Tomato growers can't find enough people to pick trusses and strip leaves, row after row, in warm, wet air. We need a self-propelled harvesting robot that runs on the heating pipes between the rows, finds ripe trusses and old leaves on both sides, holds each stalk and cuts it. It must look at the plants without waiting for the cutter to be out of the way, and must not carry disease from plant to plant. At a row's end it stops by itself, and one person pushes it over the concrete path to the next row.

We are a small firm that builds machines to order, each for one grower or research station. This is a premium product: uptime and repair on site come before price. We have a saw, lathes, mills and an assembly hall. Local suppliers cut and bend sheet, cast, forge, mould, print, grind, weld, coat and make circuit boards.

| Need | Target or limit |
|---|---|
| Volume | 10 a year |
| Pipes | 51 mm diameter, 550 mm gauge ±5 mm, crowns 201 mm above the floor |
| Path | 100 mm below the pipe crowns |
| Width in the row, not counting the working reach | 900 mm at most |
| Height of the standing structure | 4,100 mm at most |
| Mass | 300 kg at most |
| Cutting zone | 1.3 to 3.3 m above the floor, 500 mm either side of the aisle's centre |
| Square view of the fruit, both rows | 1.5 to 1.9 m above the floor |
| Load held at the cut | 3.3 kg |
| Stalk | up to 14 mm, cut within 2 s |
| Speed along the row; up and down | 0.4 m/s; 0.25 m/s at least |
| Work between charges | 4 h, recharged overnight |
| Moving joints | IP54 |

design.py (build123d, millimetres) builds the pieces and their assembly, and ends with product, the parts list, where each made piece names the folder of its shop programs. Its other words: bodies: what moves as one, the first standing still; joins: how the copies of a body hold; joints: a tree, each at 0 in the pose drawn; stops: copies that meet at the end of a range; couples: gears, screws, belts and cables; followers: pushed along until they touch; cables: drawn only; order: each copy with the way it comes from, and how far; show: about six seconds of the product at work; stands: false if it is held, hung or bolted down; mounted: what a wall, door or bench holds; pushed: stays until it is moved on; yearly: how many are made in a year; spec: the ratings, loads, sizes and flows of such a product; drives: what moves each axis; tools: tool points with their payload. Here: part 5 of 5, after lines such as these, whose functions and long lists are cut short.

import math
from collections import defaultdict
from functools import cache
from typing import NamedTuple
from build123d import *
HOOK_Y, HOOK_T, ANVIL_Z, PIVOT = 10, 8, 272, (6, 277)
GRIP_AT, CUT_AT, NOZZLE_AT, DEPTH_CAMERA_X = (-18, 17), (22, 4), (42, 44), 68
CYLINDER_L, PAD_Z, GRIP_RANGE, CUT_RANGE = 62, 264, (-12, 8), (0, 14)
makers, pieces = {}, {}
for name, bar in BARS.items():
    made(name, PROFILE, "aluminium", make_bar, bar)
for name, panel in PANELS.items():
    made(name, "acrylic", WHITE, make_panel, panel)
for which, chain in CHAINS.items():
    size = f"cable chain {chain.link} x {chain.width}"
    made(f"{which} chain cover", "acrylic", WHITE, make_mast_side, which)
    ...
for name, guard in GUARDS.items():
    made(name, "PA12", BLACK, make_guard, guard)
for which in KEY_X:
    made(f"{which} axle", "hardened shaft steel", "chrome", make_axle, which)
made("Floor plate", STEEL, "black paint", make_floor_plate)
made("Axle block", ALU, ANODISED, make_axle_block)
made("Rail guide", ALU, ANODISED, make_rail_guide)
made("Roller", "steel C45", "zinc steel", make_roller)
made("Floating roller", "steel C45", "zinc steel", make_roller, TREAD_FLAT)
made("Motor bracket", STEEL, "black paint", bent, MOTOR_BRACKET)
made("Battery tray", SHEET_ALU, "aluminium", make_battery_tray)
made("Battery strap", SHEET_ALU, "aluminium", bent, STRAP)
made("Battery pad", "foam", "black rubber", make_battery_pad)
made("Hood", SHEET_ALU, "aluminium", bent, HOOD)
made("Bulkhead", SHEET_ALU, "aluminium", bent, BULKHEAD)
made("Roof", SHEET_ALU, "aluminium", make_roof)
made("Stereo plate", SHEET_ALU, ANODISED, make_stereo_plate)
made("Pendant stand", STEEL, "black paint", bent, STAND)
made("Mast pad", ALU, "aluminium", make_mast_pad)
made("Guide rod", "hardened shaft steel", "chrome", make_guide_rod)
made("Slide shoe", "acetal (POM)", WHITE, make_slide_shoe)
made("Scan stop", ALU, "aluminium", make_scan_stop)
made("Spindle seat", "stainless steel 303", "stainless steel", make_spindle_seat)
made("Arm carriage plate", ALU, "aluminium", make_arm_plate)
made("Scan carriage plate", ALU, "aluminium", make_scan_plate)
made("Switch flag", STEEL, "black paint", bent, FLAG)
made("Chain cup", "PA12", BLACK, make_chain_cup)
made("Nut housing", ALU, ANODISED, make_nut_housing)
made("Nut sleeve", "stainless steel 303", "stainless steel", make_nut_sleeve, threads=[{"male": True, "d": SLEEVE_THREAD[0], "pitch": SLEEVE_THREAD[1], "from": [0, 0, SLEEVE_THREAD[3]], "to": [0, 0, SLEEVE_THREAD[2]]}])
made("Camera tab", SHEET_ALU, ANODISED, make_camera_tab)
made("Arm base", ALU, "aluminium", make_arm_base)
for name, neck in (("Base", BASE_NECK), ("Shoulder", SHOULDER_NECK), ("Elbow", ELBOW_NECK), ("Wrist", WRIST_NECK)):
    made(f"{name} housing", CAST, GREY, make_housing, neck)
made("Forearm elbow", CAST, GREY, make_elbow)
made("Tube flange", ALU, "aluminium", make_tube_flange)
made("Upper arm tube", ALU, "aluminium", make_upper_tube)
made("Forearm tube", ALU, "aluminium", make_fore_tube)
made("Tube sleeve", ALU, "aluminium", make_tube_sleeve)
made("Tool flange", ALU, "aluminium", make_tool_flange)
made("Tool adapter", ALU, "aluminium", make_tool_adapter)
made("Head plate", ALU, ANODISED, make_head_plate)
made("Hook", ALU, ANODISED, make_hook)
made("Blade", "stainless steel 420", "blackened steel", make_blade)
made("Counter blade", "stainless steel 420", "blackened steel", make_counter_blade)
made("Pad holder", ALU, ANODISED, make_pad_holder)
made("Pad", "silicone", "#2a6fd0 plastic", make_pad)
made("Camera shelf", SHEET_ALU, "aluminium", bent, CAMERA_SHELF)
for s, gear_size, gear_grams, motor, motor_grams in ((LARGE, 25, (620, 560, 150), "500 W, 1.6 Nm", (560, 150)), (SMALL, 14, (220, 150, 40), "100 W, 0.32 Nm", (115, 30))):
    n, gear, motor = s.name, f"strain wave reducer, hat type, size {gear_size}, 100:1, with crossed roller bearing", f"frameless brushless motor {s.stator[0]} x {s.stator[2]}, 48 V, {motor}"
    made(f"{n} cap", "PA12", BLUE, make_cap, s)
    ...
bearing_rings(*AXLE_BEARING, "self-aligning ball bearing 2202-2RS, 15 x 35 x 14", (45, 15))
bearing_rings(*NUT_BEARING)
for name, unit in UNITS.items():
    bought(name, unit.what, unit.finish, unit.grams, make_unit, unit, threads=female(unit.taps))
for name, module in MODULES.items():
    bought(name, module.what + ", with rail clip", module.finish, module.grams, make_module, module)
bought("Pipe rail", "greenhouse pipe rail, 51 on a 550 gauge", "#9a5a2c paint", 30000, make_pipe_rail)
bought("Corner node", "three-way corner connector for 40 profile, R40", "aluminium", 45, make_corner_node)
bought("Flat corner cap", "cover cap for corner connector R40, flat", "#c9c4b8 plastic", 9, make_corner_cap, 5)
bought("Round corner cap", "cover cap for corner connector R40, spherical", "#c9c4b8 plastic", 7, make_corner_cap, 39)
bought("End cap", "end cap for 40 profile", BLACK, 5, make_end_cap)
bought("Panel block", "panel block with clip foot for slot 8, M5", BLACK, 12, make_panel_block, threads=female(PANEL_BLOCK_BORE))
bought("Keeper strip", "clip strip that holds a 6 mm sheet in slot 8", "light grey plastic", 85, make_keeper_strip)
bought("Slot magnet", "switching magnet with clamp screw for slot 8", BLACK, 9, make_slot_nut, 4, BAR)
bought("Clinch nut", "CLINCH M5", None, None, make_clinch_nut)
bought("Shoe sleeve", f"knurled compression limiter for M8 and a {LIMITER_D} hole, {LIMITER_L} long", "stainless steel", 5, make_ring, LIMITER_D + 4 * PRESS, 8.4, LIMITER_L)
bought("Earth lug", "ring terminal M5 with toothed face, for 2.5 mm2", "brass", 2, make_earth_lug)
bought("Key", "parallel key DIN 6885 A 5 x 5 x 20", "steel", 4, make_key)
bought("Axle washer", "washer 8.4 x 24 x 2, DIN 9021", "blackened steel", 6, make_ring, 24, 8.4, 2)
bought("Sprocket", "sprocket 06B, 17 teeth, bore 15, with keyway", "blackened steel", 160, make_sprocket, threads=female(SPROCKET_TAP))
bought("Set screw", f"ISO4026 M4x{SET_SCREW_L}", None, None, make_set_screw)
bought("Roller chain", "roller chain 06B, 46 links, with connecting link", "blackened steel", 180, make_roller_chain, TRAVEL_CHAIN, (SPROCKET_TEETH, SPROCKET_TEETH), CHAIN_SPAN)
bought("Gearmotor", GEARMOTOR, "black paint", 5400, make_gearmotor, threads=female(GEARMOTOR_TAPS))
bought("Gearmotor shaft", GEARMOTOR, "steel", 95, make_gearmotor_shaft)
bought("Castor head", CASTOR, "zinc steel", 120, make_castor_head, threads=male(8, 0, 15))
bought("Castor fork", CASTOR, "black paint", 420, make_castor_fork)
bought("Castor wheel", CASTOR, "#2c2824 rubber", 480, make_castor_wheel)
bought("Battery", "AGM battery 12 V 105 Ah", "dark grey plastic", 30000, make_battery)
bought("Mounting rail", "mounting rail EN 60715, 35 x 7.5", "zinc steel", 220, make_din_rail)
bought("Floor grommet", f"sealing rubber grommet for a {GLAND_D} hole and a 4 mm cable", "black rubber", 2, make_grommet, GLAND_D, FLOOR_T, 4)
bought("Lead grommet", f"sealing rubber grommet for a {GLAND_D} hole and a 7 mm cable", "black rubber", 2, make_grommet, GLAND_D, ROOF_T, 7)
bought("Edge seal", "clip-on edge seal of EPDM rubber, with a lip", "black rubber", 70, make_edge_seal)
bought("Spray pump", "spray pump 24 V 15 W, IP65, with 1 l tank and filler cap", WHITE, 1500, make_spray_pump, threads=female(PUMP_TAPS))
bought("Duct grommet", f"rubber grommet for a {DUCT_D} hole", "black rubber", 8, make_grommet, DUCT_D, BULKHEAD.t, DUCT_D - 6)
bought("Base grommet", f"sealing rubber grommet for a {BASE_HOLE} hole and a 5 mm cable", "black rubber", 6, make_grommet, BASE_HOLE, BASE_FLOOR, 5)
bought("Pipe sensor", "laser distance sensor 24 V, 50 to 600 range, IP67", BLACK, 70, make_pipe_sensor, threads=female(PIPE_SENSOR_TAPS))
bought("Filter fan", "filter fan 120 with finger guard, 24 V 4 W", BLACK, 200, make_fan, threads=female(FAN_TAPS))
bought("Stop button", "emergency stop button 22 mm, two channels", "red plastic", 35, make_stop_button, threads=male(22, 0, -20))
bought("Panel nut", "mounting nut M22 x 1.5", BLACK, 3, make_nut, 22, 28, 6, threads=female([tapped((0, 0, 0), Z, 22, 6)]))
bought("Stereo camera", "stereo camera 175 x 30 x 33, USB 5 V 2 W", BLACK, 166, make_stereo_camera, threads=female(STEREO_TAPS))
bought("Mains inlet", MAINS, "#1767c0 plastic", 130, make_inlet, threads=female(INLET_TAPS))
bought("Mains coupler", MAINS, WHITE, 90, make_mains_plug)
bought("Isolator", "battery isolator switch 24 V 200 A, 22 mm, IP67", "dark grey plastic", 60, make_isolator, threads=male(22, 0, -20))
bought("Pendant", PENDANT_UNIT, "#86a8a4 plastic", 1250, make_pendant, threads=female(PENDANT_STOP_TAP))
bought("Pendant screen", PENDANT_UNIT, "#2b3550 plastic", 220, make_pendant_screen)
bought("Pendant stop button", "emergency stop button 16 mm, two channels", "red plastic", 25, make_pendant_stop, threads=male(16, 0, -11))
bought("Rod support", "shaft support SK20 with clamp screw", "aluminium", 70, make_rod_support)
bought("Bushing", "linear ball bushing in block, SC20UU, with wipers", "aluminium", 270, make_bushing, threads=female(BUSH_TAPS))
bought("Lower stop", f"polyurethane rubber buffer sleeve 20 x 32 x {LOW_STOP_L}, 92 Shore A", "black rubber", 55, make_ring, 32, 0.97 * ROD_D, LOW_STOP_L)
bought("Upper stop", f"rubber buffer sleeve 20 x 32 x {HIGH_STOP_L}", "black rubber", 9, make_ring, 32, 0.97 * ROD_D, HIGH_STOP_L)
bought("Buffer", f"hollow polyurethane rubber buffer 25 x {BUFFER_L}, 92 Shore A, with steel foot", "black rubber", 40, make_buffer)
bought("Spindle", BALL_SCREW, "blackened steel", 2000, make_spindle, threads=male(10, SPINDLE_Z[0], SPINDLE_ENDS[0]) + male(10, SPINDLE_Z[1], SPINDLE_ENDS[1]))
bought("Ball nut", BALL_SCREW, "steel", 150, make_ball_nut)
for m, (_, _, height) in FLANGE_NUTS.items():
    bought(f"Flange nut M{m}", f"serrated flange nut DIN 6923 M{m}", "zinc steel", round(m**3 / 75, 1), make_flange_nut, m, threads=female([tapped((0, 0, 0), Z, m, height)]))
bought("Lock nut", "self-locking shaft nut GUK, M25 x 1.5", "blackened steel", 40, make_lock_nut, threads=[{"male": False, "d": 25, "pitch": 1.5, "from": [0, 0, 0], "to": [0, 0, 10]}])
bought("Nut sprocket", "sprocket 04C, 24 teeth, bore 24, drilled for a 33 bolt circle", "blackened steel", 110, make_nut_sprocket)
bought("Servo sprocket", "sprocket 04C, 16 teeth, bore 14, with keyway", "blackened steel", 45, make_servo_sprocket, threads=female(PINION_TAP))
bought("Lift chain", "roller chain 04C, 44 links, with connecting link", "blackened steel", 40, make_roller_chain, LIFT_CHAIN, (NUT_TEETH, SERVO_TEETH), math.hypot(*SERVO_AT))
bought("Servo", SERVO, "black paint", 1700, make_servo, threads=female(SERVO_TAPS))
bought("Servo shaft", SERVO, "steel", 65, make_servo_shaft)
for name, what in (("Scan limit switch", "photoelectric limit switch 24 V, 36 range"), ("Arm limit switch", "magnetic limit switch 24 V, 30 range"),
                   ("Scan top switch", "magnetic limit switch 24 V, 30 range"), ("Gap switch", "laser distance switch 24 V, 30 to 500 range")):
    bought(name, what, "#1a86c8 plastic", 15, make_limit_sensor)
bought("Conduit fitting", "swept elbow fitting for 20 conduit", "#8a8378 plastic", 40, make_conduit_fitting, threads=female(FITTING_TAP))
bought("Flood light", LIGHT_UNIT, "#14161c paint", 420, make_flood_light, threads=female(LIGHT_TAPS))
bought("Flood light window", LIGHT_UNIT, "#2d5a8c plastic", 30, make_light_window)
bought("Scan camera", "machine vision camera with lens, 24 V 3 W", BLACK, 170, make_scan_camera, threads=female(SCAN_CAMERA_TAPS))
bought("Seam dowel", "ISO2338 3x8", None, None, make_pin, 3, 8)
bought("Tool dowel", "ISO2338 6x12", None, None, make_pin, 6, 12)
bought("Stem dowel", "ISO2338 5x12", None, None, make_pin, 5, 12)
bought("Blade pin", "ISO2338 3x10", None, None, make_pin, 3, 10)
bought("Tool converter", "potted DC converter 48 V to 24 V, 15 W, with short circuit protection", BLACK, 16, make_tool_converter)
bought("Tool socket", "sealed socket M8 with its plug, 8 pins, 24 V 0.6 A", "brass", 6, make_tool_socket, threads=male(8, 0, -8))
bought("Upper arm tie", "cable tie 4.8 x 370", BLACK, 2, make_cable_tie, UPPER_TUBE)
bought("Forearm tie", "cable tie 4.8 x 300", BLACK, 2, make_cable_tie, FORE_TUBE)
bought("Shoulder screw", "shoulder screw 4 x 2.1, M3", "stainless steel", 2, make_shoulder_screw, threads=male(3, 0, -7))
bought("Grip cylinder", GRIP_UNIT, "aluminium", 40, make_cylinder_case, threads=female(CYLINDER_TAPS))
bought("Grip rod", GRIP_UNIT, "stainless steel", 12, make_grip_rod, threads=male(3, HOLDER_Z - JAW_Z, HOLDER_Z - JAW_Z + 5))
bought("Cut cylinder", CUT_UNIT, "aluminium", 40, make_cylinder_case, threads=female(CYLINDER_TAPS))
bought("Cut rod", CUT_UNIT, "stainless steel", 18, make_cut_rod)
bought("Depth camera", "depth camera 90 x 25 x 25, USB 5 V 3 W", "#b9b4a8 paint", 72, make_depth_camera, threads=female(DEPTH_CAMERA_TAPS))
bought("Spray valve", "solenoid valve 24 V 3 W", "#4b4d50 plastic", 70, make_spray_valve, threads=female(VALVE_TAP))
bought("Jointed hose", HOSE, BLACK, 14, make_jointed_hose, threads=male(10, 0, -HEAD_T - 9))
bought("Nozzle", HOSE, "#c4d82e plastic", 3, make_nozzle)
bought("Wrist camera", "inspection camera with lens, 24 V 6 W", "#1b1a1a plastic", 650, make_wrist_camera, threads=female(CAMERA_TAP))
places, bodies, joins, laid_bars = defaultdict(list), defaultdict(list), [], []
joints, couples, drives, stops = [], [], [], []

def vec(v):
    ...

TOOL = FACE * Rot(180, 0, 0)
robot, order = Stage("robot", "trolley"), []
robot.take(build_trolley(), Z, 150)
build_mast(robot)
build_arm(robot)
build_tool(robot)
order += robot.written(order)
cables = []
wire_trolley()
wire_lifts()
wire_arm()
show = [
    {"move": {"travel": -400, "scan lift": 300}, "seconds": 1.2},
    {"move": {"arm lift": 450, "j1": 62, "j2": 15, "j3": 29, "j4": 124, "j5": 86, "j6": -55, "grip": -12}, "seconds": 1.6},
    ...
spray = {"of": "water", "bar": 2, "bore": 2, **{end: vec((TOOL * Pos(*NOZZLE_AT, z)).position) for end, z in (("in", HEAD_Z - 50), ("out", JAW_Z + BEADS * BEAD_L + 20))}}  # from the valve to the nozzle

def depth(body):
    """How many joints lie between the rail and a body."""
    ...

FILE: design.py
def copies(piece):
    return [at * makers[piece]() for at in places[piece]]


if __name__ == "__main__":
    assembly = Compound(children=[
        *copies("Pipe rail"),  # Pipe rail
        *copies("End rail"),  # End rail
        *copies("Bottom rail"),  # Bottom rail
        *copies("Corner node"),  # Corner node

        *copies("Button screw M8x20"),  # Button screw M8x20
        *copies("Corner post"),  # Corner post
        *copies("Flat corner cap"),  # Flat corner cap
        *copies("Floor plate"),  # Floor plate
        *copies("Floor grommet"),  # Floor grommet
        *copies("Button screw M8x16"),  # Button screw M8x16
        *copies("Slot nut 8 M8"),  # Slot nut 8 M8
        *copies("Front axle"),  # Front axle
        *copies("Axle block"),  # Axle block
        *copies("Bearing 2202 outer ring"),  # Bearing 2202 outer ring
        *copies("Bearing 2202 inner ring"),  # Bearing 2202 inner ring
        *copies("Key"),  # Key
        *copies("Floating roller"),  # Floating roller
        *copies("Axle washer"),  # Axle washer
        *copies("Cap screw M8x16"),  # Cap screw M8x16
        *copies("Roller"),  # Roller
        *copies("Drive axle"),  # Drive axle
        *copies("Sprocket"),  # Sprocket
        *copies("Set screw"),  # Set screw
        *copies("Sunk screw M6x20"),  # Sunk screw M6x20
        *copies("Motor bracket"),  # Motor bracket
        *copies("Gearmotor"),  # Gearmotor
        *copies("Gearmotor shaft"),  # Gearmotor shaft
        *copies("Cap screw M6x14"),  # Cap screw M6x14
        *copies("Flange nut M8"),  # Flange nut M8
        *copies("Roller chain"),  # Roller chain
        *copies("Front chain guard"),  # Front chain guard
        *copies("Button screw M5x10"),  # Button screw M5x10
        *copies("Rear chain guard"),  # Rear chain guard
        *copies("Upper chain guard"),  # Upper chain guard
        *copies("Castor head"),  # Castor head
        *copies("Castor fork"),  # Castor fork
        *copies("Castor wheel"),  # Castor wheel
        *copies("Rail guide"),  # Rail guide
        *copies("Pipe sensor"),  # Pipe sensor
        *copies("Sunk screw M4x12"),  # Sunk screw M4x12
        *copies("Arm controller"),  # Arm controller
        *copies("Button screw M6x12"),  # Button screw M6x12
        *copies("Charger"),  # Charger
        *copies("Battery tray"),  # Battery tray
        *copies("Battery"),  # Battery
        *copies("Battery strap"),  # Battery strap
        *copies("Battery pad"),  # Battery pad
        *copies("Hood"),  # Hood
        *copies("Spray pump"),  # Spray pump
        *copies("Button screw M6x10"),  # Button screw M6x10
        *copies("Cap screw M5x8"),  # Cap screw M5x8
        *copies("Earth lug"),  # Earth lug
        *copies("Button screw M5x6"),  # Button screw M5x6
        *copies("Button screw M5x12"),  # Button screw M5x12
        *copies("Slot nut 8 M5"),  # Slot nut 8 M5
        *copies("Bulkhead"),  # Bulkhead
        *copies("Clinch nut"),  # Clinch nut
        *copies("Duct grommet"),  # Duct grommet
        *copies("Edge seal"),  # Edge seal
        *copies("Mounting rail"),  # Mounting rail
        *copies("Button screw M4x10"),  # Button screw M4x10
        *copies("Flange nut M4"),  # Flange nut M4
        *copies("Main fuse"),  # Main fuse
        *copies("Contactor"),  # Contactor
        *copies("Travel driver"),  # Travel driver
        *copies("Lift driver"),  # Lift driver
        *copies("Vision computer"),  # Vision computer
        *copies("Control supply"),  # Control supply
        *copies("Logic controller"),  # Logic controller
        *copies("Safety relay"),  # Safety relay
        *copies("Tilt sensor"),  # Tilt sensor
        *copies("Terminal block"),  # Terminal block
        *copies("Mains breaker"),  # Mains breaker
        *copies("Flange nut M5"),  # Flange nut M5
        *copies("Top rail"),  # Top rail
        *copies("Cross member"),  # Cross member
        *copies("Panel block"),  # Panel block
        *copies("Deck beam"),  # Deck beam
        *copies("Roof"),  # Roof
        *copies("Arm cable entry"),  # Arm cable entry
        *copies("Scan cable entry"),  # Scan cable entry
        *copies("Lead grommet"),  # Lead grommet
        *copies("Mains inlet"),  # Mains inlet
        *copies("Mains coupler"),  # Mains coupler
        *copies("Button screw M4x12"),  # Button screw M4x12
        *copies("Isolator"),  # Isolator
        *copies("Panel nut"),  # Panel nut
        *copies("Slot nut 8 M6"),  # Slot nut 8 M6
        *copies("Button screw M6x16"),  # Button screw M6x16
        *copies("Front panel"),  # Front panel
        *copies("Button screw M5x16"),  # Button screw M5x16
        *copies("Rear panel"),  # Rear panel
        *copies("Stop button"),  # Stop button
        *copies("Side panel"),  # Side panel
        *copies("Filter fan"),  # Filter fan
        *copies("Deck middle panel"),  # Deck middle panel
        *copies("Deck side panel"),  # Deck side panel
        *copies("Stereo plate"),  # Stereo plate
        *copies("Stereo camera"),  # Stereo camera
        *copies("Sunk screw M3x8"),  # Sunk screw M3x8
        *copies("Pendant stand"),  # Pendant stand
        *copies("Pendant"),  # Pendant
        *copies("Pendant screen"),  # Pendant screen
        *copies("Pendant stop button"),  # Pendant stop button
        *copies("Mast pad"),  # Mast pad
        *copies("Mast foot"),  # Mast foot
        *copies("Cap screw M8x40"),  # Cap screw M8x40
        *copies("Mast post A"),  # Mast post A
        *copies("Mast post B"),  # Mast post B
        *copies("End cap"),  # End cap
        *copies("Mast tie"),  # Mast tie
        *copies("Front mast tie"),  # Front mast tie
        *copies("Spindle beam"),  # Spindle beam
        *copies("Rear mast tie"),  # Rear mast tie
        *copies("Cap screw M8x35"),  # Cap screw M8x35
        *copies("Rod support"),  # Rod support
        *copies("Cap screw M6x20"),  # Cap screw M6x20
        *copies("Scan limit switch"),  # Scan limit switch
        *copies("Cap screw M4x20"),  # Cap screw M4x20
        *copies("Slot nut 8 M4"),  # Slot nut 8 M4
        *copies("Slot magnet"),  # Slot magnet
        *copies("Guide rod"),  # Guide rod
        *copies("Spindle seat"),  # Spindle seat
        *copies("Spindle"),  # Spindle
        *copies("Flange nut M10"),  # Flange nut M10
        *copies("Lower stop"),  # Lower stop
        *copies("Scan carriage plate"),  # Scan carriage plate
        *copies("Bushing"),  # Bushing
        *copies("Hanger"),  # Hanger
        *copies("Button screw M5x18"),  # Button screw M5x18
        *copies("Slot nut 6 M5"),  # Slot nut 6 M5
        *copies("Nut housing"),  # Nut housing
        *copies("Bearing 6005 outer ring"),  # Bearing 6005 outer ring
        *copies("Bearing 6005 inner ring"),  # Bearing 6005 inner ring
        *copies("Scan drive plate"),  # Scan drive plate
        *copies("Button screw M5x20"),  # Button screw M5x20
        *copies("Nut sleeve"),  # Nut sleeve
        *copies("Lock nut"),  # Lock nut
        *copies("Nut sprocket"),  # Nut sprocket
        *copies("Ball nut"),  # Ball nut
        *copies("Cap screw M4x30"),  # Cap screw M4x30
        *copies("Servo"),  # Servo
        *copies("Servo shaft"),  # Servo shaft
        *copies("Servo sprocket"),  # Servo sprocket
        *copies("Lift chain"),  # Lift chain
        *copies("Chain cup"),  # Chain cup
        *copies("Scan chain anchor"),  # Scan chain anchor
        *copies("Button screw M4x20"),  # Button screw M4x20
        *copies("Scan arm"),  # Scan arm
        *copies("Camera bar"),  # Camera bar
        *copies("Scan post"),  # Scan post
        *copies("Light bar"),  # Light bar
        *copies("Cap screw M6x35"),  # Cap screw M6x35
        *copies("Flood light"),  # Flood light
        *copies("Flood light window"),  # Flood light window
        *copies("Scan camera"),  # Scan camera
        *copies("Camera tab"),  # Camera tab
        *copies("Button screw M3x8"),  # Button screw M3x8
        *copies("Cap screw M6x30"),  # Cap screw M6x30
        *copies("Buffer"),  # Buffer
        *copies("Cap screw M6x12"),  # Cap screw M6x12
        *copies("Scan top switch"),  # Scan top switch
        *copies("Cap screw M4x16"),  # Cap screw M4x16
        *copies("Gap switch"),  # Gap switch
        *copies("Scan tie"),  # Scan tie
        *copies("Cap screw M5x25"),  # Cap screw M5x25
        *copies("Button screw M6x25"),  # Button screw M6x25
        *copies("Switch flag"),  # Switch flag
        *copies("Scan stop"),  # Scan stop
        *copies("Cap screw M8x60"),  # Cap screw M8x60
        *copies("Arm carriage plate"),  # Arm carriage plate
        *copies("Arm drive plate"),  # Arm drive plate
        *copies("Arm chain anchor"),  # Arm chain anchor
        *copies("Conduit fitting"),  # Conduit fitting
        *copies("Button screw M6x20"),  # Button screw M6x20
        *copies("Seat bar"),  # Seat bar
        *copies("Slide shoe"),  # Slide shoe
        *copies("Shoe sleeve"),  # Shoe sleeve
        *copies("Arm limit switch"),  # Arm limit switch
        *copies("Upper stop"),  # Upper stop
        *copies("Arm chain cover"),  # Arm chain cover
        *copies("Keeper strip"),  # Keeper strip
        *copies("Arm cable chain"),  # Arm cable chain
        *copies("Scan chain cover"),  # Scan chain cover
        *copies("Scan cable chain"),  # Scan cable chain
        *copies("Mast side tie"),  # Mast side tie
        *copies("Round corner cap"),  # Round corner cap
        *copies("Mast front panel"),  # Mast front panel
        *copies("Mast back panel"),  # Mast back panel
        *copies("Arm base"),  # Arm base
        *copies("Cap screw M8x18"),  # Cap screw M8x18
        *copies("Base grommet"),  # Base grommet
        *copies("Large motor can"),  # Large motor can
        *copies("Large bearing spring"),  # Large bearing spring
        *copies("Bearing 6805 outer ring"),  # Bearing 6805 outer ring
        *copies("Bearing 6805 inner ring"),  # Bearing 6805 inner ring
        *copies("Large stator"),  # Large stator
        *copies("Large rotor shaft"),  # Large rotor shaft
        *copies("Large rotor"),  # Large rotor
        *copies("Large tube bush"),  # Large tube bush
        *copies("Large wave generator"),  # Large wave generator
        *copies("Large flexspline"),  # Large flexspline
        *copies("Large circular spline"),  # Large circular spline
        *copies("Large hub"),  # Large hub
        *copies("Large output seal"),  # Large output seal
        *copies("Large cable tube"),  # Large cable tube
        *copies("Large brake plate"),  # Large brake plate
        *copies("Large lead bush"),  # Large lead bush
        *copies("Large brake solenoid"),  # Large brake solenoid
        *copies("Large brake pin"),  # Large brake pin
        *copies("Cap screw M2x4"),  # Cap screw M2x4
        *copies("Large brake hub"),  # Large brake hub
        *copies("Large brake star"),  # Large brake star
        *copies("Large clutch spring"),  # Large clutch spring
        *copies("Large circlip"),  # Large circlip
        *copies("Base housing"),  # Base housing
        *copies("Cap screw M4x35"),  # Cap screw M4x35
        *copies("Large seam ring"),  # Large seam ring
        *copies("Large spacer"),  # Large spacer
        *copies("Large motor encoder"),  # Large motor encoder
        *copies("Large output encoder"),  # Large output encoder
        *copies("Large driver board"),  # Large driver board
        *copies("Button screw M3x6"),  # Button screw M3x6
        *copies("Large cap"),  # Large cap
        *copies("Large gasket"),  # Large gasket
        *copies("Cap screw M3x10"),  # Cap screw M3x10
        *copies("Shoulder housing"),  # Shoulder housing
        *copies("Seam dowel"),  # Seam dowel
        *copies("Sunk screw M4x10"),  # Sunk screw M4x10
        *copies("Large band"),  # Large band
        *copies("Tube flange"),  # Tube flange
        *copies("Upper arm tube"),  # Upper arm tube
        *copies("Elbow housing"),  # Elbow housing
        *copies("Forearm elbow"),  # Forearm elbow
        *copies("Forearm tube"),  # Forearm tube
        *copies("Tube sleeve"),  # Tube sleeve
        *copies("Small motor can"),  # Small motor can
        *copies("Small bearing spring"),  # Small bearing spring
        *copies("Bearing 6802 outer ring"),  # Bearing 6802 outer ring
        *copies("Bearing 6802 inner ring"),  # Bearing 6802 inner ring
        *copies("Small stator"),  # Small stator
        *copies("Small rotor shaft"),  # Small rotor shaft
        *copies("Small rotor"),  # Small rotor
        *copies("Small tube bush"),  # Small tube bush
        *copies("Small wave generator"),  # Small wave generator
        *copies("Small flexspline"),  # Small flexspline
        *copies("Small circular spline"),  # Small circular spline
        *copies("Small hub"),  # Small hub
        *copies("Small output seal"),  # Small output seal
        *copies("Small cable tube"),  # Small cable tube
        *copies("Small brake plate"),  # Small brake plate
        *copies("Small lead bush"),  # Small lead bush
        *copies("Small brake solenoid"),  # Small brake solenoid
        *copies("Small brake pin"),  # Small brake pin
        *copies("Small brake hub"),  # Small brake hub
        *copies("Small brake star"),  # Small brake star
        *copies("Small clutch spring"),  # Small clutch spring
        *copies("Small circlip"),  # Small circlip
        *copies("Wrist housing"),  # Wrist housing
        *copies("Cap screw M3x25"),  # Cap screw M3x25
        *copies("Cap screw M3x16"),  # Cap screw M3x16
        *copies("Small seam ring"),  # Small seam ring
        *copies("Small spacer"),  # Small spacer
        *copies("Small motor encoder"),  # Small motor encoder
        *copies("Small output encoder"),  # Small output encoder
        *copies("Small driver board"),  # Small driver board
        *copies("Small cap"),  # Small cap
        *copies("Small gasket"),  # Small gasket
        *copies("Small band"),  # Small band
        *copies("Tool flange"),  # Tool flange
        *copies("Tool converter"),  # Tool converter
        *copies("Tool socket"),  # Tool socket
        *copies("Tool dowel"),  # Tool dowel
        *copies("Upper arm tie"),  # Upper arm tie
        *copies("Forearm tie"),  # Forearm tie
        *copies("Tool stem"),  # Tool stem
        *copies("Tool adapter"),  # Tool adapter
        *copies("Stem dowel"),  # Stem dowel
        *copies("Sunk screw M8x25"),  # Sunk screw M8x25
        *copies("Camera shelf"),  # Camera shelf
        *copies("Wrist camera"),  # Wrist camera
        *copies("Head plate"),  # Head plate
        *copies("Hook"),  # Hook
        *copies("Sunk screw M3x16"),  # Sunk screw M3x16
        *copies("Grip cylinder"),  # Grip cylinder
        *copies("Grip rod"),  # Grip rod
        *copies("Pad holder"),  # Pad holder
        *copies("Counter blade"),  # Counter blade
        *copies("Pad"),  # Pad
        *copies("Cut cylinder"),  # Cut cylinder
        *copies("Cut rod"),  # Cut rod
        *copies("Depth camera"),  # Depth camera
        *copies("Button screw M3x12"),  # Button screw M3x12
        *copies("Spray valve"),  # Spray valve
        *copies("Jointed hose"),  # Jointed hose
        *copies("Nozzle"),  # Nozzle
        *copies("Blade"),  # Blade
        *copies("Shoulder screw"),  # Shoulder screw
        *copies("Blade pin"),  # Blade pin
    ])

product = {
    "name": "Greenhouse tomato robot",
    "yearly": 10,
    "pieces": pieces,
    "bodies": bodies,
    "joins": joins,
    "joints": sorted(joints, key=lambda j: depth(j["moves"])),
    "couples": couples,
    "followers": [{"joint": "blade", "between": ["Blade-1", "Blade pin-1"], "pushed": True}],
    "stops": stops,
    "drives": drives,
    "tools": [{"on": "Hook-1", "at": vec((TOOL * Pos(GRIP_AT[0], HOOK_Y + HOOK_T / 2, (PAD_Z + ANVIL_Z) / 2)).position), "payload_kg": 3.3}],  # in the jaw: the arm's 5 kg, less the 1.7 kg tool
    "cables": cables,
    "order": order,
    "mounted": ["Pipe rail-1"],  # the rail belongs to the greenhouse and stands on its floor; the robot only rests on it
    "stands": False,
    "show": show,
    "spec": {"grams": 295000, "volts": 24, "flows": [spray]},
}
